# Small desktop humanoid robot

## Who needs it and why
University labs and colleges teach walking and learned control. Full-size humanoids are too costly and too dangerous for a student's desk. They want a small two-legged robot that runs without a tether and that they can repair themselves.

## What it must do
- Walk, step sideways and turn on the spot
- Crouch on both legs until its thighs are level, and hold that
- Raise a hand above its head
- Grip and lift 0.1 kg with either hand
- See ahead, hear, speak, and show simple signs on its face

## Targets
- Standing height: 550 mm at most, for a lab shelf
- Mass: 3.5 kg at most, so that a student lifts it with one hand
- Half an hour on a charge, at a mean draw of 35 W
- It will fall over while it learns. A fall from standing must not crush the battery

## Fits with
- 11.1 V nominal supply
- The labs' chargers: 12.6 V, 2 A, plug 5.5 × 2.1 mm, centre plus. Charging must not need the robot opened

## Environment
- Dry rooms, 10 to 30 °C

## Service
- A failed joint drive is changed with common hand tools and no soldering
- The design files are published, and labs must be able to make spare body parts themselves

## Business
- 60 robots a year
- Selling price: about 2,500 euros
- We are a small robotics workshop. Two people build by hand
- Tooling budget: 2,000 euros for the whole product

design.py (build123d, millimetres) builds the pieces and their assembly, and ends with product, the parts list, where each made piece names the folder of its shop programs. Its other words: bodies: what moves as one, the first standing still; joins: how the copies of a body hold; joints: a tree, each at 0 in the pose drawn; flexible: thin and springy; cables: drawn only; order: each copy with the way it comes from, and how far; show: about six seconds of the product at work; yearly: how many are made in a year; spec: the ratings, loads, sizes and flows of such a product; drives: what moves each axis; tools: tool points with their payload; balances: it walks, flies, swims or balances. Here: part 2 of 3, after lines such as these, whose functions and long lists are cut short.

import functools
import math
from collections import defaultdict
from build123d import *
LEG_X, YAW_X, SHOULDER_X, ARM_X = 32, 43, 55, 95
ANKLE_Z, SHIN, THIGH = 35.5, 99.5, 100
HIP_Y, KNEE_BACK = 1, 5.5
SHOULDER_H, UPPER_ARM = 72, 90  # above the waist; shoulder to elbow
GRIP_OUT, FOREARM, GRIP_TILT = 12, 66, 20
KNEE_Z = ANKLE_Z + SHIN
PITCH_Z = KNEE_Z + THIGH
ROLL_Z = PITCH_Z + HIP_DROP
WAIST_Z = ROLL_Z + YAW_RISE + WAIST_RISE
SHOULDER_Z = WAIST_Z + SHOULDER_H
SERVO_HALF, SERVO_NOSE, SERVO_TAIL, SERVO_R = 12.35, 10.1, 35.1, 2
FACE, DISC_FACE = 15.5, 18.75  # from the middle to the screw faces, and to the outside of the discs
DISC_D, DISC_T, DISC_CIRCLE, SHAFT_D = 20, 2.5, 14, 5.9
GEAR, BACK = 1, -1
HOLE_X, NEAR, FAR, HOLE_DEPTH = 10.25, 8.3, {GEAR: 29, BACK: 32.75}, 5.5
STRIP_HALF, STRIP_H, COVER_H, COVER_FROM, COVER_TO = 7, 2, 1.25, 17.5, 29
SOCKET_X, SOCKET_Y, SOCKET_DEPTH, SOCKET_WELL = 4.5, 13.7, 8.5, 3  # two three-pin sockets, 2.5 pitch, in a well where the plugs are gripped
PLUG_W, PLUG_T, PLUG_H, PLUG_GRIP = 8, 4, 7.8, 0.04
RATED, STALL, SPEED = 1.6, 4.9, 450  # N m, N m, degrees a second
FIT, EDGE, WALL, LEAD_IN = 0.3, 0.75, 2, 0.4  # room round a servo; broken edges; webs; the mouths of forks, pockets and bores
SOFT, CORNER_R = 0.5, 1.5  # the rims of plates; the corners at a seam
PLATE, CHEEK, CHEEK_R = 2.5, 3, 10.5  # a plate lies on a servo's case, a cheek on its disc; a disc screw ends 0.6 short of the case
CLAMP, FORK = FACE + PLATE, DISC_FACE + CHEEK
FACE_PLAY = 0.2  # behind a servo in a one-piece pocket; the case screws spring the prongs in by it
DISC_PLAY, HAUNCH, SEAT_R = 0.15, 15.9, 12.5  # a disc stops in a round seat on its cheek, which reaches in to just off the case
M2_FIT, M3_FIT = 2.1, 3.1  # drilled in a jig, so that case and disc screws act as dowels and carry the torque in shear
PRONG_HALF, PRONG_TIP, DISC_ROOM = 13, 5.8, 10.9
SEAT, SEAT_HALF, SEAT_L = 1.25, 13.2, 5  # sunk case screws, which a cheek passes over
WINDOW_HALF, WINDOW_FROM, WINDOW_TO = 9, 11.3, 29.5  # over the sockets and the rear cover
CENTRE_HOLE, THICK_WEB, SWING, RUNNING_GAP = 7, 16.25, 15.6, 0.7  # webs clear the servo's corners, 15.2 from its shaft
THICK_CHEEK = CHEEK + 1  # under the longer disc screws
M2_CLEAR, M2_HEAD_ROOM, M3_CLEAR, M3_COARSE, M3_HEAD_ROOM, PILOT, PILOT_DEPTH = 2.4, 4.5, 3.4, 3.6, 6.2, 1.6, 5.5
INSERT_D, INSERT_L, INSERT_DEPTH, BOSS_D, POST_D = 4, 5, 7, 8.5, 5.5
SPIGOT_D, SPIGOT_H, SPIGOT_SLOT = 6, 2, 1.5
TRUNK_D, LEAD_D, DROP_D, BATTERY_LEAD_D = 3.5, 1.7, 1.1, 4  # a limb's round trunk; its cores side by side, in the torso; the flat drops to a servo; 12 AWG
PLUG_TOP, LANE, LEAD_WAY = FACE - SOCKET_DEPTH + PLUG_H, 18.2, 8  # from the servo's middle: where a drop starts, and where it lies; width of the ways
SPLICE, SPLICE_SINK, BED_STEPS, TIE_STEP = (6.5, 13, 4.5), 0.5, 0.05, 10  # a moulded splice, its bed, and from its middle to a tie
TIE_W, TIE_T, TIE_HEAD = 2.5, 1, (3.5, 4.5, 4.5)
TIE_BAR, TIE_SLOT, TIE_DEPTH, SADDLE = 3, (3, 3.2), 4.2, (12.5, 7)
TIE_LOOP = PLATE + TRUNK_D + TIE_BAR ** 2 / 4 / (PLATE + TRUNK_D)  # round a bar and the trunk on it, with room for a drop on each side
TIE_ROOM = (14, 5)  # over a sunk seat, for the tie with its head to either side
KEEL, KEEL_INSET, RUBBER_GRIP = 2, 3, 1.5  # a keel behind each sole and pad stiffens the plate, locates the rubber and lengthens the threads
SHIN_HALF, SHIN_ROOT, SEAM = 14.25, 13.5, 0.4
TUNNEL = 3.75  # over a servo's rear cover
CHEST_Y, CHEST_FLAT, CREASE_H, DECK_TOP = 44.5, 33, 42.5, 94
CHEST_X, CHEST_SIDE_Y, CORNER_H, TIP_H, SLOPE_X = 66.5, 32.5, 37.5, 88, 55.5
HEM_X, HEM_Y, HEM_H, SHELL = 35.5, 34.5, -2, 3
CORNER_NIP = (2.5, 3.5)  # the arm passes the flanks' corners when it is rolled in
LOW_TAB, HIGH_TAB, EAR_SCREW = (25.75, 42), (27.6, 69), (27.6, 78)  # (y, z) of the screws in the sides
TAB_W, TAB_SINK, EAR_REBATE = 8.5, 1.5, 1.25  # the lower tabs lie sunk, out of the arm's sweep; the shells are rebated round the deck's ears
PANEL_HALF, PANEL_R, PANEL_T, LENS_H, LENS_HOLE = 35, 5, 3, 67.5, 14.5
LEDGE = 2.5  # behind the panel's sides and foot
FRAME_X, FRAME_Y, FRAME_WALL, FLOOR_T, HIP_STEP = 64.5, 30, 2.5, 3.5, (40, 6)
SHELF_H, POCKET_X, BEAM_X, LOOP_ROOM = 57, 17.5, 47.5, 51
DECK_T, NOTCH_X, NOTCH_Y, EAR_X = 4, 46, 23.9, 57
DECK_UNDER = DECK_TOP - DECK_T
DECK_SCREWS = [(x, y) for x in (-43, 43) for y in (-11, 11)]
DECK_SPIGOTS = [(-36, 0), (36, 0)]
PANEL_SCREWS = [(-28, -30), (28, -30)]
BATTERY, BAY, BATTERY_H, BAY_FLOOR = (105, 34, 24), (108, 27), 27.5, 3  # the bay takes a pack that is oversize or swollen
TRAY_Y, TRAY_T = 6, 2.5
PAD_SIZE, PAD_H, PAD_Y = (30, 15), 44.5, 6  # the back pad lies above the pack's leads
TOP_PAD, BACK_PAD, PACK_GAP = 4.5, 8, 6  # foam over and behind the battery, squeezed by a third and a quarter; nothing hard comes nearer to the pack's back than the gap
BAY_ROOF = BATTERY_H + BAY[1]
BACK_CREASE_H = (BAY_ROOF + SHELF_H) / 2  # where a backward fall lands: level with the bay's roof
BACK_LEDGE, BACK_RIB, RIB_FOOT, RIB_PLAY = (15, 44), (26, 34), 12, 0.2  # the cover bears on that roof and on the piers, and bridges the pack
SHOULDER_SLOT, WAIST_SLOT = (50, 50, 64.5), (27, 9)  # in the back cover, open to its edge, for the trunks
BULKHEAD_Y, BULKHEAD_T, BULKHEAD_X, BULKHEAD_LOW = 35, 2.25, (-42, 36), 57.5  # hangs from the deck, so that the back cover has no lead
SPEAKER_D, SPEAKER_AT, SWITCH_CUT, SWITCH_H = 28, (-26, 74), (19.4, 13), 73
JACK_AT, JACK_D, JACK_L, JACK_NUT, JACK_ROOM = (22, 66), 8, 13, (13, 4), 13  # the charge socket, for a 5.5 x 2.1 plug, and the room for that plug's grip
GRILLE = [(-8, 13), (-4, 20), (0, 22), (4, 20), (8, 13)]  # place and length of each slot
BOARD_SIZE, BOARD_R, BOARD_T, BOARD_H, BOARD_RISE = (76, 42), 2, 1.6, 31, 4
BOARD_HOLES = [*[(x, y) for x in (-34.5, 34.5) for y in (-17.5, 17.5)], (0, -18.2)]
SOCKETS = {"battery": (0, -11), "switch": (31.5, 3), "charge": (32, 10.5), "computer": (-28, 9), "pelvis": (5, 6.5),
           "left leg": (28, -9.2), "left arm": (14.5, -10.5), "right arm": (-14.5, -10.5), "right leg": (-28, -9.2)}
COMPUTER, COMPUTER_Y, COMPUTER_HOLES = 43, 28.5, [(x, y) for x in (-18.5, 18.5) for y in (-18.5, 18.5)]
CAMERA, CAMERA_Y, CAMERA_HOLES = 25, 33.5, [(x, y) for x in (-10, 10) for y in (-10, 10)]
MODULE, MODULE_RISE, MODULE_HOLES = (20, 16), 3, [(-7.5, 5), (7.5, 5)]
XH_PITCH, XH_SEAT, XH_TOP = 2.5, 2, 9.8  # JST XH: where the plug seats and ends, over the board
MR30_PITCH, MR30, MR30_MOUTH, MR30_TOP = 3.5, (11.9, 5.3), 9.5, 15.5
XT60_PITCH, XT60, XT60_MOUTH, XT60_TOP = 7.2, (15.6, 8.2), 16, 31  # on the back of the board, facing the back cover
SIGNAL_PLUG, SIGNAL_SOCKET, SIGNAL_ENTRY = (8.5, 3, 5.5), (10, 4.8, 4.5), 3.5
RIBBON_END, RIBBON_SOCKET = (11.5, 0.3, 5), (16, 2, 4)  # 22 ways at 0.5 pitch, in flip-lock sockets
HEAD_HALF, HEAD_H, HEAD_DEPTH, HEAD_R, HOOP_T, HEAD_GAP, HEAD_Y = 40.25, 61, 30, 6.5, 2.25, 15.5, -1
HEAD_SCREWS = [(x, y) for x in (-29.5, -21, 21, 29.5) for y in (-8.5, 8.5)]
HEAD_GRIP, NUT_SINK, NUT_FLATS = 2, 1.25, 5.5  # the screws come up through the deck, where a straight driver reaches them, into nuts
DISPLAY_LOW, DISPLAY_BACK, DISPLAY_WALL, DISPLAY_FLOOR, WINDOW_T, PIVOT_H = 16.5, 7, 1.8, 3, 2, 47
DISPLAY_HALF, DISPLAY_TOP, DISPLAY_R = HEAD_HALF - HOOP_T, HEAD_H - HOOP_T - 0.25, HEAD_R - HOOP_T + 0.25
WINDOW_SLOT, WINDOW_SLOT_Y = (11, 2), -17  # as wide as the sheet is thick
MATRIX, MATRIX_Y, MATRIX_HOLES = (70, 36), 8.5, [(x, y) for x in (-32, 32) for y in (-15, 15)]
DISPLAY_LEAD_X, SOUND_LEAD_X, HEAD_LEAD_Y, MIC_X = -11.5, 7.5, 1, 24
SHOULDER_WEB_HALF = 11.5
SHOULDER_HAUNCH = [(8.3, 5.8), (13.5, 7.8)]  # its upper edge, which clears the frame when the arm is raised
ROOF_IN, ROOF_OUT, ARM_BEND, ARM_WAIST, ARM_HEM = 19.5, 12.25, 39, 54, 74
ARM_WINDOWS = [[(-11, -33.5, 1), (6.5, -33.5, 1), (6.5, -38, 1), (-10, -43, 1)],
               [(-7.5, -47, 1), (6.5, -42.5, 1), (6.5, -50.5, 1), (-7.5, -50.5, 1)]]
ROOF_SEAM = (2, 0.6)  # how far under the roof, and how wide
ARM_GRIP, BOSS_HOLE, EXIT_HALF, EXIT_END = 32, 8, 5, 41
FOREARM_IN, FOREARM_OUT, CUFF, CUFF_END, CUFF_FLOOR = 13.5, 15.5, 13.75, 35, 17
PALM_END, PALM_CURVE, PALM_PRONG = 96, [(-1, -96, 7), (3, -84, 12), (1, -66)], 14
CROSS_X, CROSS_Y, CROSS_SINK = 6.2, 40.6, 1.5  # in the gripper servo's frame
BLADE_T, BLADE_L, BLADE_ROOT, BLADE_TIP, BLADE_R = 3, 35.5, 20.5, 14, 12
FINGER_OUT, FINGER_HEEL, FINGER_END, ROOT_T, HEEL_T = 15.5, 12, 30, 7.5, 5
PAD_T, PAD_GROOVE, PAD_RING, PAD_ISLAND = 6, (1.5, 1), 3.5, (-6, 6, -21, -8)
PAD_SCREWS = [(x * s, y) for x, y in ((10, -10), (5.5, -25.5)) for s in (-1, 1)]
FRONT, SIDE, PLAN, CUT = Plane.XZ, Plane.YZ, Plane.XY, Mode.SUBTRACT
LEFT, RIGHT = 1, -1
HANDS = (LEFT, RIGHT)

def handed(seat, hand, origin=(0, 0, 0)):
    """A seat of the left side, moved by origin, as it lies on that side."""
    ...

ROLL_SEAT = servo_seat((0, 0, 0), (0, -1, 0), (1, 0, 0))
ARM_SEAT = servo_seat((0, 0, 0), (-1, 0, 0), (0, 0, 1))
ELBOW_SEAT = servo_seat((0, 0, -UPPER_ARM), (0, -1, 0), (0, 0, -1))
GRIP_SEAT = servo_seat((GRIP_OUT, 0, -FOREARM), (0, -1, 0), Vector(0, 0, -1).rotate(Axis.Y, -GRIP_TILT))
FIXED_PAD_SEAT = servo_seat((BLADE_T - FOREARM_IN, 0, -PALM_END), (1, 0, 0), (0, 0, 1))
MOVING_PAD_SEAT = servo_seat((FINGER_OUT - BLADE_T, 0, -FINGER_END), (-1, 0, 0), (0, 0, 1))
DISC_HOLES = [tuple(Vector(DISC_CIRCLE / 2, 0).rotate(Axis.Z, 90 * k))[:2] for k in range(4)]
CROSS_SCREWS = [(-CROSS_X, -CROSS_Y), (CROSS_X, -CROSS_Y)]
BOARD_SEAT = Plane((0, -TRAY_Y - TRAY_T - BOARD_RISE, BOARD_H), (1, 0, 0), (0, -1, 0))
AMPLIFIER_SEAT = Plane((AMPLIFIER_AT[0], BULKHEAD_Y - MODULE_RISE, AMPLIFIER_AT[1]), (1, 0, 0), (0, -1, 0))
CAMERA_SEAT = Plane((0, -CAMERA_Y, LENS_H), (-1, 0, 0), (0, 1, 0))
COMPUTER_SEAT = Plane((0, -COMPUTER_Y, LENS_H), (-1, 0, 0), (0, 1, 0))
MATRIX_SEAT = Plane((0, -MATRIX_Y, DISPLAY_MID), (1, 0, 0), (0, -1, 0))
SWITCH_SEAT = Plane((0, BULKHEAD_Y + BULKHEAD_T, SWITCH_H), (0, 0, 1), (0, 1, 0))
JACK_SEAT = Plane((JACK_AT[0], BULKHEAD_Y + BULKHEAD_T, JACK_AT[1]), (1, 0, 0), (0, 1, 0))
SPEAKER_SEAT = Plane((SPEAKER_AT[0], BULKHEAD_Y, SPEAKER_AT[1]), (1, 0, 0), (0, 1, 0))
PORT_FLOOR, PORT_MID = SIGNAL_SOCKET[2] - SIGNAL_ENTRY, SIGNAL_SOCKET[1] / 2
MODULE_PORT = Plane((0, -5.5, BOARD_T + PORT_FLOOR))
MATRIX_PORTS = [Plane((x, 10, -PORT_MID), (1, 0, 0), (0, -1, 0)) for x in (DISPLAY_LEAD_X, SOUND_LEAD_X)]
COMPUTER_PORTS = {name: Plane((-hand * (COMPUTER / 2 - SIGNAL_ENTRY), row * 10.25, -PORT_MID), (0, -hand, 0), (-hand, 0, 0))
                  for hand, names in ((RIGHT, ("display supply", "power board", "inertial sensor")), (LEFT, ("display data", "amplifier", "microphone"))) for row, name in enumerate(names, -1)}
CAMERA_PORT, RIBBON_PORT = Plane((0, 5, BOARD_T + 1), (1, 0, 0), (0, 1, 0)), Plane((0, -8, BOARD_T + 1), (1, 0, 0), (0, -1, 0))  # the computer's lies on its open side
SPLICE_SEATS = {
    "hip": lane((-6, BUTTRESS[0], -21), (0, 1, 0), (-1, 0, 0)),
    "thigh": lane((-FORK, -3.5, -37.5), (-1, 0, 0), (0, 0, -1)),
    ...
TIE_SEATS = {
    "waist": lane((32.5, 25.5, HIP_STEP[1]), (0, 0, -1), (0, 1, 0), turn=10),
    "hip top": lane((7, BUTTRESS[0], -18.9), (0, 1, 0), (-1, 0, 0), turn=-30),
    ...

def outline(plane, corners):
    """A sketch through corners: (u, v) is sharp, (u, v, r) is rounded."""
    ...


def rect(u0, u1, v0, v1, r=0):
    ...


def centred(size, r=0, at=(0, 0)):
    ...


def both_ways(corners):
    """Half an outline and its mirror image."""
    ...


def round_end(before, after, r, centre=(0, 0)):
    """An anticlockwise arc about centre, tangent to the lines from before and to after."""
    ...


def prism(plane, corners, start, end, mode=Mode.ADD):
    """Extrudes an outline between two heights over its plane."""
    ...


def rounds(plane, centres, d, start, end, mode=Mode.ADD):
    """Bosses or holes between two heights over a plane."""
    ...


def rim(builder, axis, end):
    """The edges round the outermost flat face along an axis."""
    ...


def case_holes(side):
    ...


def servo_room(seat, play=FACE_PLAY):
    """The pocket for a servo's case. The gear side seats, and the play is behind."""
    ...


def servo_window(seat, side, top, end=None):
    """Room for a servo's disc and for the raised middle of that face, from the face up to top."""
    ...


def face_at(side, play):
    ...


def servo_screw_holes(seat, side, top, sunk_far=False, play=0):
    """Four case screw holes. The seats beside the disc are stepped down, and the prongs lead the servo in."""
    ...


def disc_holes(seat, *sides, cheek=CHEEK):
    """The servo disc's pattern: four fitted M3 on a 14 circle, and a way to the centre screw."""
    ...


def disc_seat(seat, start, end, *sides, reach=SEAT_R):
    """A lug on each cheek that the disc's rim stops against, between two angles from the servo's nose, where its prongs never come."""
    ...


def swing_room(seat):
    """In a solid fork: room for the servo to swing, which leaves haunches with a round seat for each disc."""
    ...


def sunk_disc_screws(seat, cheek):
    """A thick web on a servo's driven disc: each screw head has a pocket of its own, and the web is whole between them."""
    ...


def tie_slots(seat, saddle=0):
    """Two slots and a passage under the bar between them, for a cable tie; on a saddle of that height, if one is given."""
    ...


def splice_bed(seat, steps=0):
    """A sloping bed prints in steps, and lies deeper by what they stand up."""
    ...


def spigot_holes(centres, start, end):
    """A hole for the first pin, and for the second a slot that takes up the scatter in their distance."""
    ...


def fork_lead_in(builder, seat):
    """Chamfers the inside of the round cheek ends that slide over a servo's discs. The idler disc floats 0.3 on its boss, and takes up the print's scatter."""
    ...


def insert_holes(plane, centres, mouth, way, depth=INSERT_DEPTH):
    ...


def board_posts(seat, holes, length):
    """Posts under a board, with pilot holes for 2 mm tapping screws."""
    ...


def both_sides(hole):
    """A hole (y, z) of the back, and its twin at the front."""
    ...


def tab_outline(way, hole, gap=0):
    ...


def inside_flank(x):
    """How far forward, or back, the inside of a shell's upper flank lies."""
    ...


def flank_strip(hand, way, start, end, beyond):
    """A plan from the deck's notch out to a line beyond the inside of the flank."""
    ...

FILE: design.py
def armour(way, crease_h):
    """The faceted plate of the chest (way -1) or the back (way 1), with its four side tabs."""
    crease, hem = (CHEST_FLAT, CHEST_Y, crease_h), (HEM_X, HEM_Y, HEM_H)
    top, corner = (CHEST_FLAT, CHEST_Y, DECK_TOP), (CHEST_X, CHEST_SIDE_Y, CORNER_H)
    slope = (SLOPE_X, CHEST_Y - (CHEST_Y - CHEST_SIDE_Y) * (SLOPE_X - CHEST_FLAT) / (CHEST_X - CHEST_FLAT), DECK_TOP)
    flanks = [[crease, corner, (CHEST_X, CHEST_SIDE_Y, TIP_H), slope, top], [crease, hem, corner]]
    for facet in (both_ways([crease, top]), both_ways([hem, crease]), *flanks, *[[(-x, y, z) for x, y, z in flank] for flank in flanks]):
        extrude(Face(Wire.make_polygon([(x, way * y, z) for x, y, z in facet])), amount=SHELL, dir=(0, -way, 0))
    for hand in HANDS:
        prism(PLAN, flank_strip(hand, way, EAR_X - FIT, CHEST_X, EAR_REBATE), HIGH_TAB[1] - TAB_W / 2 - FIT, EAR_SCREW[1] + TAB_W / 2, CUT)
        run, rise = CORNER_NIP
        prism(FRONT, [(hand * (CHEST_X - run), CORNER_H - rise), (hand * CHEST_X, CORNER_H - rise), (hand * CHEST_X, CORNER_H + rise)], -CHEST_Y, CHEST_Y, CUT)
        for (y, h), sink in ((LOW_TAB, TAB_SINK), (HIGH_TAB, 0)):
            prism(SIDE, tab_outline(way, (y, h)), hand * (FRAME_X - sink), hand * (CHEST_X - sink))
            rounds(SIDE, [(way * y, h)], M3_CLEAR, hand * (FRAME_X - sink), hand * CHEST_X, CUT)


def panel_outline(top, gap=0):
    return both_ways([(PANEL_HALF + gap, CREASE_H + 0.25 - gap, PANEL_R + gap), (PANEL_HALF + gap, top)])


def make_chest_shell():
    inside = CHEST_Y - PANEL_T
    with BuildPart() as chest:
        armour(-1, CREASE_H)
        prism(FRONT, panel_outline(DECK_UNDER - 0.5, LEDGE), inside - WALL, inside)  # the ledge that the panel lies on
        prism(FRONT, panel_outline(DECK_TOP, -LEDGE), FRAME_Y, inside, CUT)
        prism(FRONT, panel_outline(DECK_TOP, 0.25), inside, CHEST_Y, CUT)
        prism(FRONT, rect(-PANEL_HALF - 0.25, PANEL_HALF + 0.25, DECK_UNDER - 0.5, DECK_TOP), FRAME_Y, inside, CUT)
        for hand in HANDS:  # lugs behind the deck's ears
            prism(PLAN, flank_strip(hand, -1, EAR_X - BOSS_D, EAR_X, WALL), EAR_SCREW[1] - BOSS_D / 2, EAR_SCREW[1] + BOSS_D / 2)
            insert_holes(SIDE, both_sides(EAR_SCREW)[:1], hand * EAR_X, -hand)
    return chest.part


def make_back_cover():
    seat, clear = FRAME_Y + RIB_PLAY, BATTERY[1] - TRAY_Y + PACK_GAP
    skin = lambda h: (CHEST_Y - WALL - (CHEST_Y - HEM_Y) * (BACK_CREASE_H - h) / (BACK_CREASE_H - HEM_H), h)  # within the lower facet
    low, high = PAD_H - PAD_SIZE[1] / 2, PAD_H + PAD_SIZE[1] / 2
    rib = [(seat, RIB_FOOT), skin(RIB_FOOT), skin(BAY_ROOF), (clear + FIT, BAY_ROOF), (clear + FIT, BATTERY_H + 3), (seat, BATTERY_H - 1)]
    with BuildPart() as cover:
        armour(1, BACK_CREASE_H)
        for hand in HANDS:
            inner, outer = BACK_LEDGE
            prism(PLAN, [(hand * x, y) for x, y in ((inner, seat), (outer, seat), (outer, inside_flank(outer) + 1), (CHEST_FLAT, CHEST_Y - WALL), (inner, CHEST_Y - WALL))], BAY_ROOF, SHELF_H)
            prism(SIDE, rib, hand * BACK_RIB[0], hand * BACK_RIB[1])
            x, low_h, high_h = SHOULDER_SLOT
            prism(FRONT, rect(hand * x, hand * (CHEST_X + 5), low_h, high_h, 3), -CHEST_Y, -FRAME_Y + WALL, CUT)
            prism(FRONT, rect(hand * WAIST_SLOT[0], hand * CHEST_X, HEM_H - 5, WAIST_SLOT[1], 3), -CHEST_Y, -FRAME_Y, CUT)
        prism(SIDE, [(clear, low), skin(low), skin(high), (clear, high)], -PAD_SIZE[0] / 2, PAD_SIZE[0] / 2)  # carries the foam
        for x, length in GRILLE:
            prism(FRONT, centred((2.2, length), 1, (SPEAKER_AT[0] + x, SPEAKER_AT[1])), -CHEST_Y, -BULKHEAD_Y, CUT)
        prism(SWITCH_SEAT, centred([size + 3 * WALL for size in SWITCH_CUT], WALL), 0, CHEST_Y, CUT)  # rocker and socket lie sunk, so that a fall doesn't reach them
        rounds(JACK_SEAT, [(0, 0)], JACK_ROOM, 0, CHEST_Y, CUT)
    return cover.part


def make_chest_panel():
    inside = CHEST_Y - PANEL_T
    with BuildPart() as panel:
        prism(FRONT, panel_outline(DECK_UNDER), inside, CHEST_Y)
        rounds(FRONT, [(0, LENS_H)], LENS_HOLE, inside, CHEST_Y, CUT)
        chamfer(panel.faces().sort_by(Axis.Y)[0].inner_wires()[0].edges(), EDGE)
        for x, y in PANEL_SCREWS:  # lugs under the deck
            prism(PLAN, [(x - BOSS_D / 2, -inside), (x + BOSS_D / 2, -inside), (x + BOSS_D / 2, y + BOSS_D / 2, 3), (x - BOSS_D / 2, y + BOSS_D / 2, 3)], DECK_UNDER - INSERT_DEPTH, DECK_UNDER)
        insert_holes(PLAN, PANEL_SCREWS, DECK_UNDER, -1)
        board_posts(CAMERA_SEAT, CAMERA_HOLES, inside - CAMERA_Y)
        board_posts(COMPUTER_SEAT, COMPUTER_HOLES, inside - COMPUTER_Y)
    return panel.part

def make_deck():
    inside = lambda x: inside_flank(x) - 0.25
    plan = both_ways([(PANEL_HALF, -CHEST_Y), (PANEL_HALF, -inside(PANEL_HALF)), (FRAME_X, -inside(FRAME_X)), (FRAME_X, -NOTCH_Y), (NOTCH_X, -NOTCH_Y, 1.5),
                      (NOTCH_X, NOTCH_Y, 1.5), (FRAME_X, NOTCH_Y), (FRAME_X, inside(FRAME_X)), (CHEST_FLAT, inside(CHEST_FLAT))])
    low, head = HIGH_TAB[1] - TAB_W / 2, Plane((0, HEAD_Y, 0))
    with BuildPart() as deck:
        prism(PLAN, plan, low, DECK_TOP)
        prism(FRONT, both_ways([(SLOPE_X, DECK_TOP), (CHEST_X, TIP_H), (CHEST_X, low), (EAR_X, low), (EAR_X, DECK_UNDER - 7), (EAR_X - 7, DECK_UNDER)]), -CHEST_Y, CHEST_Y, Mode.INTERSECT)
        fillet(deck.edges().filter_by(Axis.X).group_by(Axis.Y)[0].sort_by(Axis.Z)[-1], 2)
        for hand in HANDS:
            extrude(outline(PLAN.offset(DECK_TOP - SOFT), rect(hand * NOTCH_X, hand * CHEST_X, -NOTCH_Y, NOTCH_Y, 1.5)), amount=SOFT, dir=(0, 0, 1), taper=-45, mode=CUT)  # bevel round the notch
            for way in (-1, 1):  # the ears are thicker round the inserts
                prism(PLAN, flank_strip(hand, way, EAR_X, FRAME_X, EAR_REBATE - 0.25), low, EAR_SCREW[1] + TAB_W / 2 - FIT)
            insert_holes(SIDE, both_sides(HIGH_TAB), hand * FRAME_X, -hand, FRAME_X - EAR_X)
            rounds(SIDE, both_sides(EAR_SCREW)[:1], M3_CLEAR, hand * EAR_X, hand * FRAME_X, CUT)
        prism(FRONT, [(BULKHEAD_X[0], DECK_UNDER), (BULKHEAD_X[0], BULKHEAD_LOW, 8), (BULKHEAD_X[1], BULKHEAD_LOW, 3), (BULKHEAD_X[1], DECK_UNDER)], -BULKHEAD_Y, -BULKHEAD_Y - BULKHEAD_T)
        for x in (-SWITCH_CUT[1] / 2 - WALL, SWITCH_CUT[1] / 2 + WALL):  # ribs take the push on the rocker
            prism(SIDE, [(BULKHEAD_Y, BULKHEAD_LOW + 6), (BULKHEAD_Y, DECK_UNDER), (BULKHEAD_Y - 9, DECK_UNDER)], x - WALL / 2, x + WALL / 2)
        prism(SWITCH_SEAT, centred(SWITCH_CUT), -BULKHEAD_T, 0, CUT)
        rounds(JACK_SEAT, [(0, 0)], JACK_D + FIT, -BULKHEAD_T, 0, CUT)
        rounds(SPEAKER_SEAT, [(0, 0)], SPEAKER_D + 3.5, -1.5, 0)
        rounds(SPEAKER_SEAT, [(0, 0)], SPEAKER_D + FIT, -1.5, 0, CUT)
        rounds(SPEAKER_SEAT, [(0, 0)], SPEAKER_D - 4, 0, BULKHEAD_T, CUT)
        board_posts(AMPLIFIER_SEAT, MODULE_HOLES, MODULE_RISE)
        spigot_holes(DECK_SPIGOTS, DECK_UNDER, DECK_UNDER + SPIGOT_H + 0.25)
        rounds(PLAN, DECK_SCREWS + PANEL_SCREWS, M3_COARSE, DECK_UNDER, DECK_TOP, CUT)
        rounds(head, HEAD_SCREWS, M3_CLEAR, DECK_UNDER, DECK_TOP, CUT)
        rounds(head, HEAD_SCREWS, M3_HEAD_ROOM, DECK_UNDER, DECK_TOP - HEAD_GRIP, CUT)
        for x in (DISPLAY_LEAD_X, SOUND_LEAD_X):
            prism(head, centred((7.5, 12), 3, (x, HEAD_LEAD_Y)), DECK_UNDER, DECK_TOP, CUT)
    return deck.part


# ---------------------------------------------------------------- Head
def make_head_hoop():
    with BuildPart() as hoop:
        prism(FRONT, rect(-HEAD_HALF, HEAD_HALF, 0, HEAD_H, HEAD_R), -HEAD_DEPTH / 2, HEAD_DEPTH / 2)
        fillet(rim(hoop, Axis.Y, 0), 1)
        chamfer(rim(hoop, Axis.Y, -1), 0.5)
        prism(FRONT, rect(-DISPLAY_HALF, DISPLAY_HALF, HOOP_T, HEAD_H - HOOP_T, HEAD_R - HOOP_T), -HEAD_DEPTH / 2, HEAD_DEPTH / 2, CUT)
        prism(FRONT, rect(-HEAD_GAP, HEAD_GAP, 0, HOOP_T), -HEAD_DEPTH / 2, HEAD_DEPTH / 2, CUT)
        rounds(PLAN, HEAD_SCREWS, M3_CLEAR, 0, HOOP_T, CUT)
        for x, y in HEAD_SCREWS:
            extrude(hexagon(Plane((x, y, HOOP_T)), NUT_FLATS + 0.2), amount=-NUT_SINK, mode=CUT)
        rounds(SIDE, [(0, PIVOT_H)], M3_CLEAR, -HEAD_HALF, HEAD_HALF, CUT)
    return hoop.part


def display_outline(inset=0):
    return rect(inset - DISPLAY_HALF, DISPLAY_HALF - inset, DISPLAY_LOW + inset, DISPLAY_TOP - inset, DISPLAY_R - inset)


def make_display_case():
    lip, floor = HEAD_DEPTH / 2 - WINDOW_T, DISPLAY_FLOOR - DISPLAY_BACK
    with BuildPart() as case:
        prism(FRONT, display_outline(), -DISPLAY_BACK, lip)
        chamfer(rim(case, Axis.Y, -1), EDGE)
        prism(FRONT, display_outline(DISPLAY_WALL), floor, lip, CUT)
        for hand in HANDS:
            prism(SIDE, rect(-BOSS_D / 2, -floor, PIVOT_H - BOSS_D / 2, PIVOT_H + BOSS_D / 2), hand * (DISPLAY_HALF - INSERT_DEPTH - 1), hand * (DISPLAY_HALF - 1))
            insert_holes(SIDE, [(0, PIVOT_H)], hand * DISPLAY_HALF, -hand)
        board_posts(MATRIX_SEAT, MATRIX_HOLES, MATRIX_Y - floor)
        for x in (DISPLAY_LEAD_X, SOUND_LEAD_X):
            prism(PLAN, centred((11, 6), 1, (x, HEAD_LEAD_Y)), DISPLAY_LOW, DISPLAY_LOW + DISPLAY_WALL, CUT)
        rounds(PLAN, [(MIC_X, 0)], 9, DISPLAY_LOW + 1, DISPLAY_LOW + DISPLAY_WALL + 2)  # the microphone listens downward
        rounds(PLAN, [(MIC_X, 0)], 6.2, DISPLAY_LOW + DISPLAY_WALL, DISPLAY_LOW + DISPLAY_WALL + 2, CUT)
        rounds(PLAN, [(MIC_X, 0)], 2, DISPLAY_LOW, DISPLAY_LOW + DISPLAY_WALL, CUT)
    return case.part


def make_display_window():
    with BuildPart() as window:
        prism(PLAN, centred((2 * DISPLAY_HALF - 0.3, DISPLAY_TOP - DISPLAY_LOW), DISPLAY_R), 0, WINDOW_T)
        prism(PLAN, centred(WINDOW_SLOT, SOFT, (0, WINDOW_SLOT_Y)), 0, WINDOW_T, CUT)
    return window.part


# ---------------------------------------------------------------- Arms
def make_shoulder_fork():
    web = ARM_X - SHOULDER_X - FORK
    with BuildPart() as fork:
        prism(FRONT, [*round_end((web + CHEEK, SHOULDER_WEB_HALF), (CHEEK, -SHOULDER_WEB_HALF), CHEEK_R), (web + CHEEK, -SHOULDER_WEB_HALF)], -FORK, FORK)  # flat below, to lie on the bed
        swing_room(ROLL_SEAT)
        prism(FRONT, [(0, 0), *SHOULDER_HAUNCH, (web, SHOULDER_WEB_HALF), (web, FORK), (-FORK, FORK), (-FORK, -FORK), (CHEEK, -FORK)], -DISC_FACE, DISC_FACE, CUT)
        for way in (-1, 1):
            prism(PLAN, [(web + CHEEK, way * FORK), (web + CHEEK - 1.5, way * FORK), (web + CHEEK, way * (FORK - 1.5))], -FORK, FORK, CUT)
        fork_lead_in(fork, ROLL_SEAT)
        disc_holes(ROLL_SEAT, GEAR, BACK)
        sunk_disc_screws(handed(ARM_SEAT, LEFT, (ARM_X - SHOULDER_X, 0, 0)), THICK_CHEEK)
    return fork.part


@functools.cache
def make_left_upper_arm():
    tip = PRONG_TIP - UPPER_ARM
    shape = [(-CLAMP, ROOF_IN, 1.5), (-CLAMP, -ARM_BEND), (-PRONG_HALF, -ARM_WAIST), (-PRONG_HALF, tip), (PRONG_HALF, tip), (PRONG_HALF, -ARM_HEM), (CLAMP, -ARM_HEM), (CLAMP, ROOF_OUT, 1.5)]
    with BuildPart() as arm:
        prism(FRONT, shape, -CLAMP, CLAMP)
        for end in (0, -1):
            chamfer([edge for edge in rim(arm, Axis.Y, end) if edge.center().Z > -ARM_BEND], EDGE)
        under, width = ROOF_SEAM
        for side in (GEAR, BACK):  # the seam under the roof
            prism(FRONT, [(-CLAMP, ROOF_IN - under), (CLAMP, ROOF_OUT - under), (CLAMP, ROOF_OUT - under - width), (-CLAMP, ROOF_IN - under - width)], side * (CLAMP - SOFT), side * CLAMP, CUT)
        for place in ("arm top", "arm foot"):  # saddles aim the trunk: up and back into the shoulder's loop, and over the elbow's screws
            tie_slots(TIE_SEATS[place], SADDLE[1])
        prism(FRONT, [(-FORK, -ARM_GRIP), (-FORK, tip), (FACE, tip), (FACE, -ARM_HEM), (SERVO_HALF + FIT, -ARM_HEM), (SERVO_HALF + FIT, -ARM_WAIST), (FACE, -ARM_WAIST + 3), (FACE, -ARM_GRIP)], -FACE, FACE, CUT)
        prism(SIDE, rect(-FACE, FACE, -ARM_GRIP, ROOF_IN - 3), -FORK, FIT - FACE, CUT)  # for the side plate and the fork
        prism(ARM_SEAT, rect(-SERVO_HALF - FIT, SERVO_HALF + FIT, -SERVO_TAIL - FIT, SERVO_NOSE + FIT), -FACE, FACE, CUT)  # grips the shoulder pitch servo
        for window in ARM_WINDOWS:
            prism(FRONT, window, -CLAMP, CLAMP, CUT)
        prism(ELBOW_SEAT, rect(-FORK, SERVO_HALF + FIT, -SERVO_TAIL - FIT, 0), -FACE - FACE_PLAY, -FACE, CUT)
        for side in (GEAR, BACK):
            servo_window(ELBOW_SEAT, side, CLAMP)
            servo_screw_holes(ELBOW_SEAT, side, CLAMP, play=FACE_PLAY)
        splice_bed(SPLICE_SEATS["upper arm"])
        rounds(ARM_SEAT, [(0, 0)], BOSS_HOLE, -CLAMP, -FACE, CUT)
        rounds(ARM_SEAT, [(0, 0)], 2 * (SHAFT_D + FIT), -FACE - 1, -FACE, CUT)  # for the bearing collar
        prism(ARM_SEAT, rect(-WINDOW_HALF, WINDOW_HALF, -WINDOW_TO, -WINDOW_FROM, 0.8), -CLAMP, -FACE, CUT)
        prism(ARM_SEAT, rect(-EXIT_HALF, EXIT_HALF, -EXIT_END, -WINDOW_FROM, 1), -CLAMP, -FACE, CUT)
        rounds(ARM_SEAT, case_holes(BACK), M2_FIT, -CLAMP, -FACE, CUT)
    return arm.part


def make_right_upper_arm():
    return mirror(make_left_upper_arm(), SIDE)


def make_arm_side_plate():
    slant = [(-CLAMP, -PRONG_TIP), (-CLAMP, -ARM_BEND), (-PRONG_HALF, -ARM_WAIST), (PLATE - PRONG_HALF, -ARM_WAIST), (-FACE, -ARM_BEND), (-FACE, -PRONG_TIP)]
    with BuildPart() as plate:
        prism(FRONT, slant, 0.2 - FACE, FACE - 0.2)
        servo_window(ARM_SEAT, GEAR, CLAMP)
        servo_screw_holes(ARM_SEAT, GEAR, CLAMP, sunk_far=True)
    return plate.part


def blade_outline(inset=0):
    """The fingertip, from its root down."""
    return both_ways([(BLADE_ROOT - inset, -inset), (BLADE_TIP - inset, inset - BLADE_L, BLADE_R - inset)])


def blade_keel(gap=0):
    (root_x, _), tip = blade_outline(KEEL_INSET - 1 - gap)[:2]
    return both_ways([(root_x, 0), tip])


def blade(seat):
    prism(seat, blade_outline(), -BLADE_T, 0)
    prism(seat, blade_keel(), 0, KEEL)
    rounds(seat, PAD_SCREWS, PILOT, -BLADE_T, KEEL, CUT)


@functools.cache
def forearm_half(side):
    """The front half (GEAR) or the back half (BACK) of the left forearm."""
    prong = GRIP_SEAT.from_local_coords((-PALM_PRONG, -PRONG_TIP))
    elbow = round_end((FOREARM_OUT - 1.5, -CUFF), (-CHEEK_R, -CUFF), CHEEK_R)
    shape = [*elbow, (-FOREARM_IN, -CUFF), (-FOREARM_IN, -PALM_END), *PALM_CURVE, (GRIP_OUT, -FOREARM), (prong.X, prong.Z, 1.5), (FOREARM_OUT, -CUFF_END), (FOREARM_OUT, -CUFF)]
    room = [(WALL - FOREARM_IN, 2 * CHEEK_R), (WALL - FOREARM_IN, -CUFF_FLOOR), (FOREARM_OUT - WALL, -CUFF_FLOOR), (FOREARM_OUT - WALL, 2 * CHEEK_R)]
    with BuildPart() as half:
        prism(FRONT, shape, 0, side * FORK)
        chamfer([edge for edge in rim(half, Axis.Y, 0 if side == GEAR else -1).filter_by(Axis.Z) if edge.length > CUFF and abs(edge.center().X) > CHEEK_R], EDGE)
        prism(FRONT, rect(-FORK, FORK, -CUFF, FORK), 0, side * DISC_FACE, CUT)
        prism(FRONT, room, 0, side * DISC_FACE, CUT)
        hollow = [(0, -CUFF_END - 15), (BLADE_T - FOREARM_IN, -FOREARM + 8), (BLADE_T - FOREARM_IN, -PALM_END), (2 * FORK, -PALM_END), (2 * FORK, -CUFF_END), (GRIP_OUT - WALL, -CUFF_END)]
        prism(FRONT, hollow, 0, side * FACE, CUT)
        prism(FRONT, rect(BLADE_T - FOREARM_IN, FORK, -PALM_END, -FOREARM), 0, side * DISC_FACE, CUT)
        prism(FRONT, [(-FOREARM_IN + 1, -PALM_END), (ROOT_T - FOREARM_IN, -PALM_END), (ROOT_T - FOREARM_IN, 6 - PALM_END), (BLADE_T - FOREARM_IN, 20 - PALM_END)], 0, side * DISC_FACE)  # the blade's root
        blade(FIXED_PAD_SEAT)
        prism(FRONT, rect(-2 * FORK, 2 * FORK, -2 * PALM_END, 0), side * SEAM / 2, -side * FORK, CUT)
        rounds(GRIP_SEAT, CROSS_SCREWS, BOSS_D - WALL, 0, side * FACE)  # the halves meet here
        servo_room(GRIP_SEAT, play=0)
        if side == GEAR:
            rounds(GRIP_SEAT, CROSS_SCREWS, M3_CLEAR, 0, FORK, CUT)
            rounds(GRIP_SEAT, CROSS_SCREWS, M3_HEAD_ROOM, FORK - CROSS_SINK, FORK, CUT)
        else:
            insert_holes(GRIP_SEAT, CROSS_SCREWS, 0, -1)
            servo_window(GRIP_SEAT, BACK, FORK)
            prism(GRIP_SEAT, rect(-HOLE_X, HOLE_X, -WINDOW_FROM - 1, -NEAR), -CLAMP, -FORK, CUT)
            prism(SPLICE_SEATS["forearm"], centred((LEAD_WAY, 2 * TIE_STEP)), 0, FORK, CUT)  # a ramp aims the trunk over the elbow's screws
            splice_bed(SPLICE_SEATS["forearm"], BED_STEPS)
            prism(TIE_SEATS["forearm top"], centred(TIE_ROOM), 0, FORK, CUT)
            tie_slots(TIE_SEATS["forearm top"])
        servo_window(GRIP_SEAT, side, FACE + (STRIP_H + 0.5 if side == GEAR else TUNNEL))
        rounds(GRIP_SEAT, [(0, 0)], 2 * (CHEEK_R + RUNNING_GAP), side * CLAMP, side * FORK, CUT)
        rounds(GRIP_SEAT, [(0, 0)], 2 * DISC_ROOM, side * FACE, side * CLAMP, CUT)
        rounds(GRIP_SEAT, case_holes(side), M2_FIT, side * FACE, side * FORK, CUT)
        rounds(GRIP_SEAT, case_holes(side), SEAT_L, side * CLAMP, side * FORK, CUT)
        rounds(GRIP_SEAT, [(0.85 * x, 0.85 * y) for x, y in case_holes(side)[:2]], SEAT_L - 1, side * CLAMP, side * FORK, CUT)  # no feather edge beside the disc
        disc_seat(FRONT, 160, 200, side)
        disc_holes(FRONT, side)
    return half.part


def make_left_forearm_front():
    return forearm_half(GEAR)


def make_left_forearm_back():
    return forearm_half(BACK)


def make_right_forearm_front():
    return mirror(forearm_half(GEAR), SIDE)


def make_right_forearm_back():
    return mirror(forearm_half(BACK), SIDE)


def make_moving_finger():
    seat, root = handed(GRIP_SEAT, LEFT, -GRIP_SEAT.origin), FINGER_OUT - ROOT_T
    shape = [(FINGER_OUT, -FINGER_END), *round_end((FINGER_OUT, -FINGER_HEEL), (4.5, -FINGER_END, 6), CHEEK_R)]
    with BuildPart() as finger:
        prism(FRONT, shape, -FORK, FORK)
        room = [(-FORK, FORK), (-FORK, -FINGER_END), (root, -FINGER_END), (root, 8 - FINGER_END), (FINGER_OUT - HEEL_T, -FINGER_HEEL), (FORK, -FINGER_HEEL), (FORK, FORK)]
        prism(FRONT, room, -HAUNCH, HAUNCH, CUT)  # leaves the blade's root, and cheeks of twice their thickness beyond the discs
        swing_room(seat)
        prism(seat, [(-FORK, -FORK), (FORK, -FORK), (FORK, 7), (0, 7), (0, 3), (-FORK, 3)], -DISC_FACE, DISC_FACE, CUT)
        fork_lead_in(finger, FRONT)
        blade(MOVING_PAD_SEAT)
        disc_holes(seat, GEAR, BACK)
    return finger.part


def make_finger_pad():
    width, depth = PAD_GROOVE
    with BuildPart() as pad:
        prism(PLAN, blade_outline(), 0, PAD_T)
        fillet([edge for edge in rim(pad, Axis.Z, -1) if edge.center().Y < -1], 2)
        for outside, inside in ((blade_outline(PAD_RING), blade_outline(PAD_RING + width)), (rect(*PAD_ISLAND, 3), rect(*[v + way * width for v, way in zip(PAD_ISLAND, (1, -1, 1, -1))], 3 - width))):
            extrude(outline(PLAN.offset(PAD_T), outside) - outline(PLAN.offset(PAD_T), inside), amount=depth, dir=(0, 0, -1), mode=CUT)  # grip groove
        rounds(PLAN, PAD_SCREWS, M2_CLEAR, 0, PAD_T, CUT)
        prism(PLAN, blade_keel(FIT / 2), 0, KEEL, CUT)
        rounds(PLAN, PAD_SCREWS, M2_HEAD_ROOM, KEEL + RUBBER_GRIP, PAD_T, CUT)
    return pad.part


def socket_pins(name):
    """Where a socket's pins stand, from its middle, and their holes' size."""
    count, pitch, hole = {"battery": (2, XT60_PITCH, 4.5), "switch": (2, XH_PITCH, 1), "charge": (3, XH_PITCH, 0.95), "computer": (6, XH_PITCH, 0.95)}.get(name, (3, MR30_PITCH, 1.9))
    return [((k - (count - 1) / 2) * pitch, 0) for k in range(count)], hole


def make_power_board():
    with BuildPart() as board:
        prism(PLAN, centred(BOARD_SIZE, BOARD_R), 0, BOARD_T)
        rounds(PLAN, BOARD_HOLES, 2.2, 0, BOARD_T, CUT)
        for name, at in SOCKETS.items():
            rounds(Plane((*at, 0)), *socket_pins(name), 0, BOARD_T, CUT)
    return board.part


# ---------------------------------------------------------------- Bought parts
def make_servo_case():
    with BuildPart() as case:
        prism(PLAN, rect(-SERVO_HALF, SERVO_HALF, -SERVO_TAIL, SERVO_NOSE, SERVO_R), -FACE, FACE)
        prism(PLAN, rect(-STRIP_HALF, STRIP_HALF, 0.5 - SERVO_TAIL, -NEAR, 0.5), FACE, FACE + STRIP_H)  # gear cover
        rounds(PLAN, [(0, 0)], DISC_D + 1, FACE, FACE + STRIP_H, CUT)
        prism(PLAN, rect(-STRIP_HALF, STRIP_HALF, -COVER_TO, -COVER_FROM, 1), -FACE - COVER_H, -FACE)  # rear cover, over the servo's board
        rounds(PLAN, [(0, 0)], 2 * SHAFT_D, 0.1 + DISC_T - DISC_FACE, DISC_FACE - DISC_T - 0.1)  # bearing collars
        rounds(PLAN, [(0, 0)], SHAFT_D + 0.1, -DISC_FACE, DISC_FACE, CUT)
        for side in (GEAR, BACK):
            rounds(PLAN, case_holes(side), 2, side * FACE, side * (FACE - HOLE_DEPTH), CUT)
        prism(PLAN, rect(-WINDOW_HALF - 1, WINDOW_HALF + 1, -COVER_FROM, -CHEEK_R), -FACE, SOCKET_WELL - FACE, CUT)
        for x in (-SOCKET_X, SOCKET_X):
            prism(PLAN, centred((PLUG_W - PLUG_GRIP, PLUG_T), at=(x, -SOCKET_Y)), -FACE, SOCKET_DEPTH - FACE, CUT)
            prism(PLAN, centred((WALL, 0.6), at=(x, -0.3 - PLUG_T / 2 - SOCKET_Y)), -FACE, SOCKET_DEPTH - FACE, CUT)  # keyway
    return case.part


def servo_output(*sides):  # the idler disc is drawn fast on the shaft
    with BuildPart() as output:
        rounds(PLAN, [(0, 0)], SHAFT_D, -CLAMP, CLAMP)
        for side in sides:
            rounds(PLAN, [(0, 0)], DISC_D, side * (DISC_FACE - DISC_T), side * DISC_FACE)
            rounds(PLAN, DISC_HOLES, 3, side * (DISC_FACE - DISC_T), side * DISC_FACE, CUT)
            rounds(PLAN, [(0, 0)], SHAFT_D + 0.6, side * (DISC_FACE - 1.5), side * DISC_FACE, CUT)
            rounds(PLAN, [(0, 0)], SHAFT_D - 0.6, side * (DISC_FACE - 1.5), side * (DISC_FACE - 0.2))  # centre screw
            extrude(hexagon(PLAN.offset(side * DISC_FACE), 2), amount=-side * 1.4, mode=CUT)
    return output.part


def make_servo_output():
    return servo_output(GEAR, BACK)


def make_servo_output_single():
    return servo_output(GEAR)


def make_bus_plug():
    with BuildPart() as plug:
        prism(PLAN, centred((PLUG_W, PLUG_T)), 0, PLUG_H)
        prism(PLAN, centred((WALL - 0.2, 0.5), at=(0, -0.25 - PLUG_T / 2)), 0, PLUG_H)  # key
    return plug.part


def solder_tails(name):
    pins, hole = socket_pins(name)
    rounds(PLAN, pins, hole - 0.3, -BOARD_T - 1.2, 1)


def keyed_outline(size, inset=0):
    """The section of an MR30 or XT60 connector: one end is square, and the other bevelled."""
    length, width = size[0] / 2 - inset, size[1] / 2 - inset
    return [(-length, -width), (length - width * 0.7, -width), (length, -width * 0.3), (length, width * 0.3), (length - width * 0.7, width), (-length, width)]


def power_socket(name, size, mouth):
    with BuildPart() as socket:
        prism(PLAN, keyed_outline(size), 0, mouth)
        prism(PLAN, keyed_outline(size, size[1] / 8 + PLUG_GRIP / 2), mouth / 2, mouth, CUT)
        solder_tails(name)
    return socket.part


def power_plug(size, mouth, top):
    with BuildPart() as plug:
        prism(PLAN, keyed_outline(size, size[1] / 8), mouth / 2 + 0.5, mouth)
        prism(PLAN, keyed_outline(size), mouth, top)
    return plug.part


def make_limb_socket():  # MR30PB
    return power_socket("limb", MR30, MR30_MOUTH)


def make_limb_plug():  # MR30
    return power_plug(MR30, MR30_MOUTH, MR30_TOP)


def make_battery_socket():  # XT60
    return power_socket("battery", XT60, XT60_MOUTH)


def make_battery_plug():  # XT60H, with its cap
    return power_plug(XT60, XT60_MOUTH, XT60_TOP)


def signal_outline(grip=0):
    half, thick = (SIGNAL_PLUG[0] - grip) / 2, SIGNAL_PLUG[1] / 2
    return both_ways([(half - 1, -thick), (half - 1, 0.6 - thick), (half, 0.6 - thick), (half, thick)])


def signal_socket(port):
    prism(port, centred(SIGNAL_SOCKET[:2]), -PORT_FLOOR, SIGNAL_ENTRY)
    prism(port, signal_outline(PLUG_GRIP), 0, SIGNAL_ENTRY, CUT)


def make_signal_plug():
    with BuildPart() as plug:
        prism(PLAN, signal_outline(), 0, SIGNAL_PLUG[2])
    return plug.part


def xh_plug_outline(name, grip=0):
    half = socket_pins(name)[0][-1][0] + 1.6 - grip / 2
    return both_ways([(half - 1.2, -2.5), (half - 1.2, -2), (half, -2), (half, 2.1)])


def make_xh_socket(name):  # JST XH
    with BuildPart() as socket:
        prism(PLAN, centred((2 * socket_pins(name)[0][-1][0] + 4.9, 5.75), at=(0, -0.1)), 0, 7)
        prism(PLAN, xh_plug_outline(name, PLUG_GRIP), XH_SEAT, 7, CUT)
        solder_tails(name)
    return socket.part


def make_xh_plug(name):
    with BuildPart() as plug:
        prism(PLAN, xh_plug_outline(name), XH_SEAT, XH_TOP)
    return plug.part


def hexagon(plane, flats):
    with BuildSketch(plane) as sketch:
        RegularPolygon(flats / 2, 6, major_radius=False)
    return sketch.sketch

def screw(d, length, head_d, head_h, rim_h, top_d, tip, key=0):
    """A screw with a hexagon socket of size key, or with a cross recess."""
    section = [(0, -length), (d / 2 - tip[0], -length), (d / 2, tip[1] - length), (d / 2, 0), (head_d / 2, 0), (head_d / 2, rim_h), (top_d / 2, head_h), (0, head_h)]
    with BuildPart() as fastener:
        revolve(outline(FRONT, section), Axis.Z)
        if key:
            extrude(hexagon(PLAN.offset(head_h), key), amount=-1, mode=CUT)
        else:
            for size in ((d, d / 4), (d / 4, d)):
                prism(PLAN, centred(size), head_h - 0.9, head_h, CUT)
    return fastener.part


def make_button_screw(length):  # ISO 7380, M3
    return screw(3, length, 5.7, 1.65, 0.55, 3, (0.35, 0.35), key=2)


def make_pan_screw(length):  # ISO 7045, M2
    return screw(2, length, 4, 1.6, 0.8, 2.5, (0.25, 0.25))


def make_tapping_screw():
    return screw(2, 6, 3.8, 1.65, 0.95, 2.6, (0.8, 1.6))


def make_insert():  # the knurl stands 0.2 a side beyond this size and melts into the hole
    with BuildPart() as insert:
        rounds(PLAN, [(0, 0)], INSERT_D, -INSERT_L, 0)
        rounds(PLAN, [(0, 0)], 3, -INSERT_L, 0, CUT)
    return insert.part


def make_nut(d, flats, height):
    with BuildPart() as nut:
        extrude(hexagon(PLAN, flats), amount=height)
        Hole(d / 2)
    return nut.part


def make_cable_tie():
    with BuildPart() as tie:
        with Locations((TIE_LOOP / 2, 0, 0)):
            Box(*TIE_HEAD, align=(Align.MIN, Align.CENTER, Align.MIN))
            fillet(tie.edges().filter_by(Axis.X), TIE_T)
        rounds(FRONT, [(0, 0)], TIE_LOOP + 2 * TIE_T, -TIE_W / 2, TIE_W / 2)
        rounds(FRONT, [(0, 0)], TIE_LOOP, -TIE_W / 2, TIE_W / 2, CUT)
    return tie.part


def make_splice():
    with BuildPart() as splice:
        prism(PLAN, centred(SPLICE[:2], 1), -SPLICE_SINK, SPLICE[2] - SPLICE_SINK)
        fillet(rim(splice, Axis.Z, -1), 0.5)
    return splice.part


def make_charge_jack():
    with BuildPart() as jack:
        revolve(outline(FRONT, [(0, -JACK_L), (3.25, -JACK_L), (3.25, -8), (JACK_D / 2, -8), (JACK_D / 2, 0), (5, 0), (5, 2), (2.9, 2), (2.9, -7), (1, -7), (1, 1), (0, 1)]), Axis.Z)
    return jack.part


def make_battery():
    with BuildPart() as battery:
        Box(*BATTERY, align=(Align.CENTER, Align.MIN, Align.MIN))
        fillet(battery.edges().filter_by(Axis.X), 2)
    return battery.part


def make_foam_pad(thickness):
    with BuildPart() as pad:
        prism(PLAN, centred(PAD_SIZE), 0, thickness)
    return pad.part


def module(size, holes, parts):
    """A bought circuit board. parts: (x, y, length, width, height), under the board if the height is negative."""
    prism(PLAN, centred(size, 1.5), 0, BOARD_T)
    rounds(PLAN, holes, M2_CLEAR, 0, BOARD_T, CUT)
    for x, y, length, width, height in parts:
        prism(PLAN, centred((length, width), at=(x, y)), BOARD_T if height > 0 else 0, BOARD_T + height if height > 0 else height)


def ribbon_socket(port):
    prism(port, centred(RIBBON_SOCKET[:2]), SIGNAL_ENTRY - RIBBON_SOCKET[2], SIGNAL_ENTRY)
    prism(port, centred((RIBBON_END[0] - PLUG_GRIP, RIBBON_END[1])), 0, SIGNAL_ENTRY, CUT)


def make_ribbon_end():
    with BuildPart() as end:
        prism(PLAN, centred(RIBBON_END[:2]), 0, RIBBON_END[2])
    return end.part


def make_computer():
    processor, card, usb = (0, 0, 10, 10, 1.2), (7, 15, 14, 12, 1.8), (-8, 17.5, 9, 7, 3.2)
    with BuildPart() as computer:
        module((COMPUTER, COMPUTER), COMPUTER_HOLES, [processor, card, usb])
        ribbon_socket(RIBBON_PORT)
        for port in COMPUTER_PORTS.values():
            signal_socket(port)
    return computer.part


def make_camera():
    reach = CHEST_Y - 1 - CAMERA_Y
    with BuildPart() as camera:
        module((CAMERA, CAMERA), CAMERA_HOLES, [(0, 0, 14, 14, -4)])
        rounds(PLAN, [(0, 0)], LENS_HOLE - 0.5, -reach, -4)  # M12 lens
        rounds(PLAN, [(0, 0)], LENS_HOLE - 4, -reach, 1.5 - reach, CUT)
        with Locations((0, 0, 6.3 - reach)):
            Sphere(6)
        prism(PLAN, centred((2 * CAMERA, 2 * CAMERA)), BOARD_T, 2 * CAMERA, CUT)
        ribbon_socket(CAMERA_PORT)
    return camera.part


def make_small_module():
    with BuildPart() as board:
        module(MODULE, MODULE_HOLES, [(0, 1, 4, 4, 1)])
        signal_socket(MODULE_PORT)
    return board.part


def make_led_matrix():
    with BuildPart() as matrix:
        module(MATRIX, MATRIX_HOLES, [(0, 0, 58, 29, 1.5), (0, -6, 8, 8, -1.2)])
        for port in MATRIX_PORTS:
            signal_socket(port)
    return matrix.part


def make_speaker():
    section = [(0, -1.1), (4.9, -1.8), (11.2, -0.4), (12, -0.6), (12, 0), (SPEAKER_D / 2, 0), (SPEAKER_D / 2, -1.1), (11.4, -3.1), (6.75, -3.1), (6.75, -5), (0, -5)]
    with BuildPart() as speaker:
        revolve(outline(FRONT, section), Axis.Z)
        prism(PLAN, centred((5, 3.6), at=(0, 8.9)), -3.7, -3.1)  # solder tags
    return speaker.part


def make_microphone():
    with BuildPart() as microphone:
        rounds(PLAN, [(0, 0)], 6, 0, 2.7)
        rounds(PLAN, [(-1.1, 0), (1.1, 0)], 1.3, 2.7, 2.9)  # solder pads
    return microphone.part


def make_switch_housing():
    length, width = SWITCH_CUT[0] - 0.5, SWITCH_CUT[1] - 0.3
    with BuildPart() as housing:
        prism(PLAN, centred((21, 15), 1), 0, 2)
        prism(PLAN, centred((length, width)), -12.5, 0)
        prism(FRONT, both_ways([(length / 2 - 0.05, -0.8), (length / 2 + 0.7, -2.9), (length / 2 - 0.05, -8)]), -2.9, 2.9)  # snap wedges
        prism(PLAN, centred((length - 2, width - 1.4)), -4.6, 2, CUT)
        rounds(FRONT, [(0, 1)], 1.3, -6.1, 6.1, CUT)
        for x in (0, 7):
            prism(PLAN, centred((0.8, 4.8), at=(x, 0)), -20, -12.5)
    return housing.part


def make_switch_rocker():
    with BuildPart() as rocker:
        prism(FRONT, [(-8.1, -0.5), (7.7, -2.3), (8.2, 2.3), (0, 2.3), (-7.5, 5)], -5.5, 5.5)
        rounds(FRONT, [(0, 1)], 1.2, -6.05, 6.05)
    return rocker.part


# ---------------------------------------------------------------- Where each copy stands, and how it goes in
PLACES, BODIES, JOINS, JOINTS, DRIVES, SERVOS = defaultdict(list), defaultdict(list, torso=[]), [], [], [], {}
# Screws are run down to 0.15 N m (M3) and 0.05 N m (M2) over their running torque, which is 15 MPa under a head on PETG. Disc and case screws stand in
# fitted holes and drive in shear, so no joint rests on friction. A nylon patch keeps them from turning: liquid locker would craze the prints.
DISC_SCREW, LONG_DISC_SCREW, CASE_SCREW, LONG_CASE_SCREW = "Disc screw, nylon patch", "Long disc screw, nylon patch", "Case screw, nylon patch", "Long case screw, nylon patch"
SIDE_NAME, BOARD_SOCKETS = {LEFT: "left", RIGHT: "right"}, {}
UP, DOWN, AHEAD, BEHIND = (0, 0, 1), (0, 0, -1), (0, -1, 0), (0, 1, 0)
WAIST, HEAD = Pos(0, 0, WAIST_Z), Pos(0, HEAD_Y, WAIST_Z + DECK_TOP)
HIP_AT, THIGH_AT = (YAW_X, 0, ROLL_Z), (LEG_X, HIP_Y, PITCH_Z)
KNEE_AT, ANKLE_AT = (LEG_X, HIP_Y + KNEE_BACK, KNEE_Z), (LEG_X, HIP_Y + KNEE_BACK, ANKLE_Z)
SHOULDER_AT, ARM_AT, ELBOW_AT = (SHOULDER_X, 0, SHOULDER_Z), (ARM_X, 0, SHOULDER_Z), (ARM_X, 0, SHOULDER_Z - UPPER_ARM)
GRIP_AT = (ARM_X + GRIP_OUT, 0, SHOULDER_Z - UPPER_ARM - FOREARM)

# Each joint's plus direction on the left side, and its range. Plus is outward, forward, a bent knee, toes up, a forearm inward, an open hand.
AXES = {"hip yaw": ((0, 0, 1), (-45, 45)), "hip roll": ((0, -1, 0), (-10, 60)), "hip pitch": ((-1, 0, 0), (-50, 100)),
        "knee": ((1, 0, 0), (0, 140)), "ankle pitch": ((-1, 0, 0), (-60, 80)),
        "shoulder roll": ((0, -1, 0), (-20, 80)), "shoulder pitch": ((-1, 0, 0), (-60, 180)), "elbow": ((0, 1, 0), (-90, 90)), "gripper": ((0, -1, 0), (-22, 38))}
# The servos turn further: these limits are the controller's, which also keeps one limb off another. With the arm pitched it holds shoulder roll
# to 65, and from 105 of pitch on to less, down to 28 with the arm overhead, so that the arm clears the head; with the hip rolled in it holds hip pitch to 90.
CLEARS = {"hip yaw": {"shoulder pitch": 90, "hip roll": 10}, "hip roll": {"shoulder pitch": 90, "hip pitch": 90},
          "shoulder roll": {"shoulder pitch": 90}, "elbow": {"shoulder pitch": 90}}  # limbs that are in the way move aside first


def stand(point, hand, turned=False):
    """A place on the left or the right side; turned: the left piece serves on the right, half a turn round."""
    return Location((hand * point[0], *point[1:]), (0, 0, 180 if turned and hand == RIGHT else 0))


def within(place, plane):
    return Plane(place * plane.location)


def copy(piece, body, place):
    PLACES[piece].append(place)
    BODIES[body].append(f"{piece}-{len(PLACES[piece])}")
    return BODIES[body][-1]


def step(copies, way, travel):
    return {"put": copies, "from": [round(v, 4) for v in way], "travel": travel}


def put(piece, body, place, way=UP, travel=60):
    return step([copy(piece, body, place)], way, travel)


def group(name, steps, way, travel):
    return [{"group": name, "steps": steps}, step([f"@{name}"], way, travel)]


def fasten(piece, body, plane, holes, height, way=1, travel=14):
    """Screws, nuts or inserts that seat at a height over a plane, and come from its side way."""
    return step([copy(piece, body, plane.location * Location((u, v, height), (0 if way > 0 else 180, 0, 0))) for u, v in holes], plane.z_dir * way, travel)


def inserts(host, body, plane, holes, height, way=1):
    pressed = fasten("Insert", body, plane, holes, height, way, INSERT_L + 1)
    JOINS.extend([name, host["put"][0], "press"] for name in pressed["put"])  # melted in with a hot iron
    return pressed


def joined(added, host, how):
    JOINS.append([added["put"][0], host["put"][0], how])
    return added


def ties(host, body, hand, origin, *places, head=1):
    """Cable ties on the seats named; head: on which side of the trunk their heads lie."""
    seats = [handed(TIE_SEATS[place], hand, origin).offset(TRUNK_D - TIE_LOOP / 2) for place in places]
    return [joined({"put": [copy("Cable tie", body, Plane(seat.origin, seat.x_dir * hand * head, seat.z_dir).location)], "in_place": "tied"}, host, "tie") for seat in seats]


def splice(place, body, hand, origin, bedded=True):
    seat = handed(SPLICE_SEATS[place], hand, origin).offset(0 if bedded else SPLICE_SINK)
    return put("Splice", body, seat.location, seat.z_dir, 20)


def fit_servo(hand, joint, seat, case_body, output_body, way, travel=50, case_moves=False, output="Servo output"):
    """A servo with its joint and its drive."""
    name, (axis, travel_range) = f"{SIDE_NAME[hand]} {joint}", AXES[joint]
    unit = [copy("Servo case", case_body, seat.location), copy(output, output_body, seat.location)]
    on, moves = (output_body, case_body) if case_moves else (case_body, output_body)
    JOINTS.append({"name": name, "type": "hinge", "on": on, "moves": moves, "at": list(seat.origin), "axis": [axis[0], hand * axis[1], hand * axis[2]], "range": travel_range})
    if joint in CLEARS:
        JOINTS[-1]["after"] = {f"{SIDE_NAME[hand]} {other}": angle for other, angle in CLEARS[joint].items()}
    DRIVES.append({"joint": name, "by": unit, "rated": RATED, "peak": STALL, "speed": SPEED})
    SERVOS[hand, joint] = seat, case_body, unit[0]
    return step(unit, way, travel)


def case_screws(seat, body, side, near=None, far=CLAMP, far_screw=CASE_SCREW, play=0):
    """Four to a face. near and far: how high the heads seat, or None on a sunk seat."""
    holes, sunk = case_holes(side), face_at(side, play) + SEAT
    return [fasten(CASE_SCREW, body, seat, holes[:2], side * (near or sunk), side, 8), fasten(far_screw, body, seat, holes[2:], side * (far or sunk), side, 12)]


def pocket_screws(seat, body, far=CLAMP):
    return [screws for side in (GEAR, BACK) for screws in case_screws(seat, body, side, far=far, play=FACE_PLAY)]


def hip_screws(seat, body):
    """The lower row in front, and all four behind."""
    lower = lambda side: [hole for hole in case_holes(side) if hole[0] * seat.x_dir.Z < 0]
    near, far = [hole for hole in case_holes(BACK) if hole not in lower(BACK)]
    return [fasten(CASE_SCREW, body, seat, lower(GEAR), CLAMP, GEAR, 8), fasten(CASE_SCREW, body, seat, [*lower(BACK), far], -CLAMP, BACK, 8),
            fasten(CASE_SCREW, body, seat, [near], -FACE - FACE_PLAY - SEAT, BACK, 8)]


def disc_screws(seat, body, *sides, cheek=CHEEK):
    return [fasten(DISC_SCREW if cheek == CHEEK else LONG_DISC_SCREW, body, seat, DISC_HOLES, side * (DISC_FACE + cheek), side, 8) for side in sides]


def plugs(hand, joint):
    seat, body, case = SERVOS[hand, joint]
    steps = [put("Bus plug", body, seat.location * Pos(k * SOCKET_X, -SOCKET_Y, -PLUG_TOP), -seat.z_dir, 12) for k in (-1, 1)]
    JOINS.extend([pushed["put"][0], case, "press"] for pushed in steps)  # plugs grip or latch, and come off by hand
    return steps


def signal_plug(module_step, place, port):
    seat = within(place, port)
    return joined(put("Ribbon end" if port is CAMERA_PORT or port is RIBBON_PORT else "Signal plug", "torso", seat.location, seat.z_dir, 5), module_step, "press")


def socket_seat(name):
    """Where a socket stands on the power board: the battery's on the back, the others in front."""
    return within(WAIST * BOARD_SEAT.location, Plane((*SOCKETS[name], 0), (-1, 0, 0), DOWN) if name == "battery" else Plane((*SOCKETS[name], BOARD_T)))


def socket_kind(name):
    return name.capitalize() if name in ("battery", "switch", "charge", "computer") else "Limb"


def board_plug(name):
    seat = socket_seat(name)
    return joined(put(f"{socket_kind(name)} plug", "torso", seat.location, seat.z_dir, 10), BOARD_SOCKETS[name], "press")


def rubber(piece, host, body, seat, holes, height, way=1):
    """A sole or a pad, bonded over its whole face. The screws hold it while the glue cures, and stop an edge from peeling."""
    return [joined(put(piece, body, seat.location, seat.z_dir * way, 20), host, "glue"), fasten("Tapping screw", body, seat, holes, height, way, 10)]
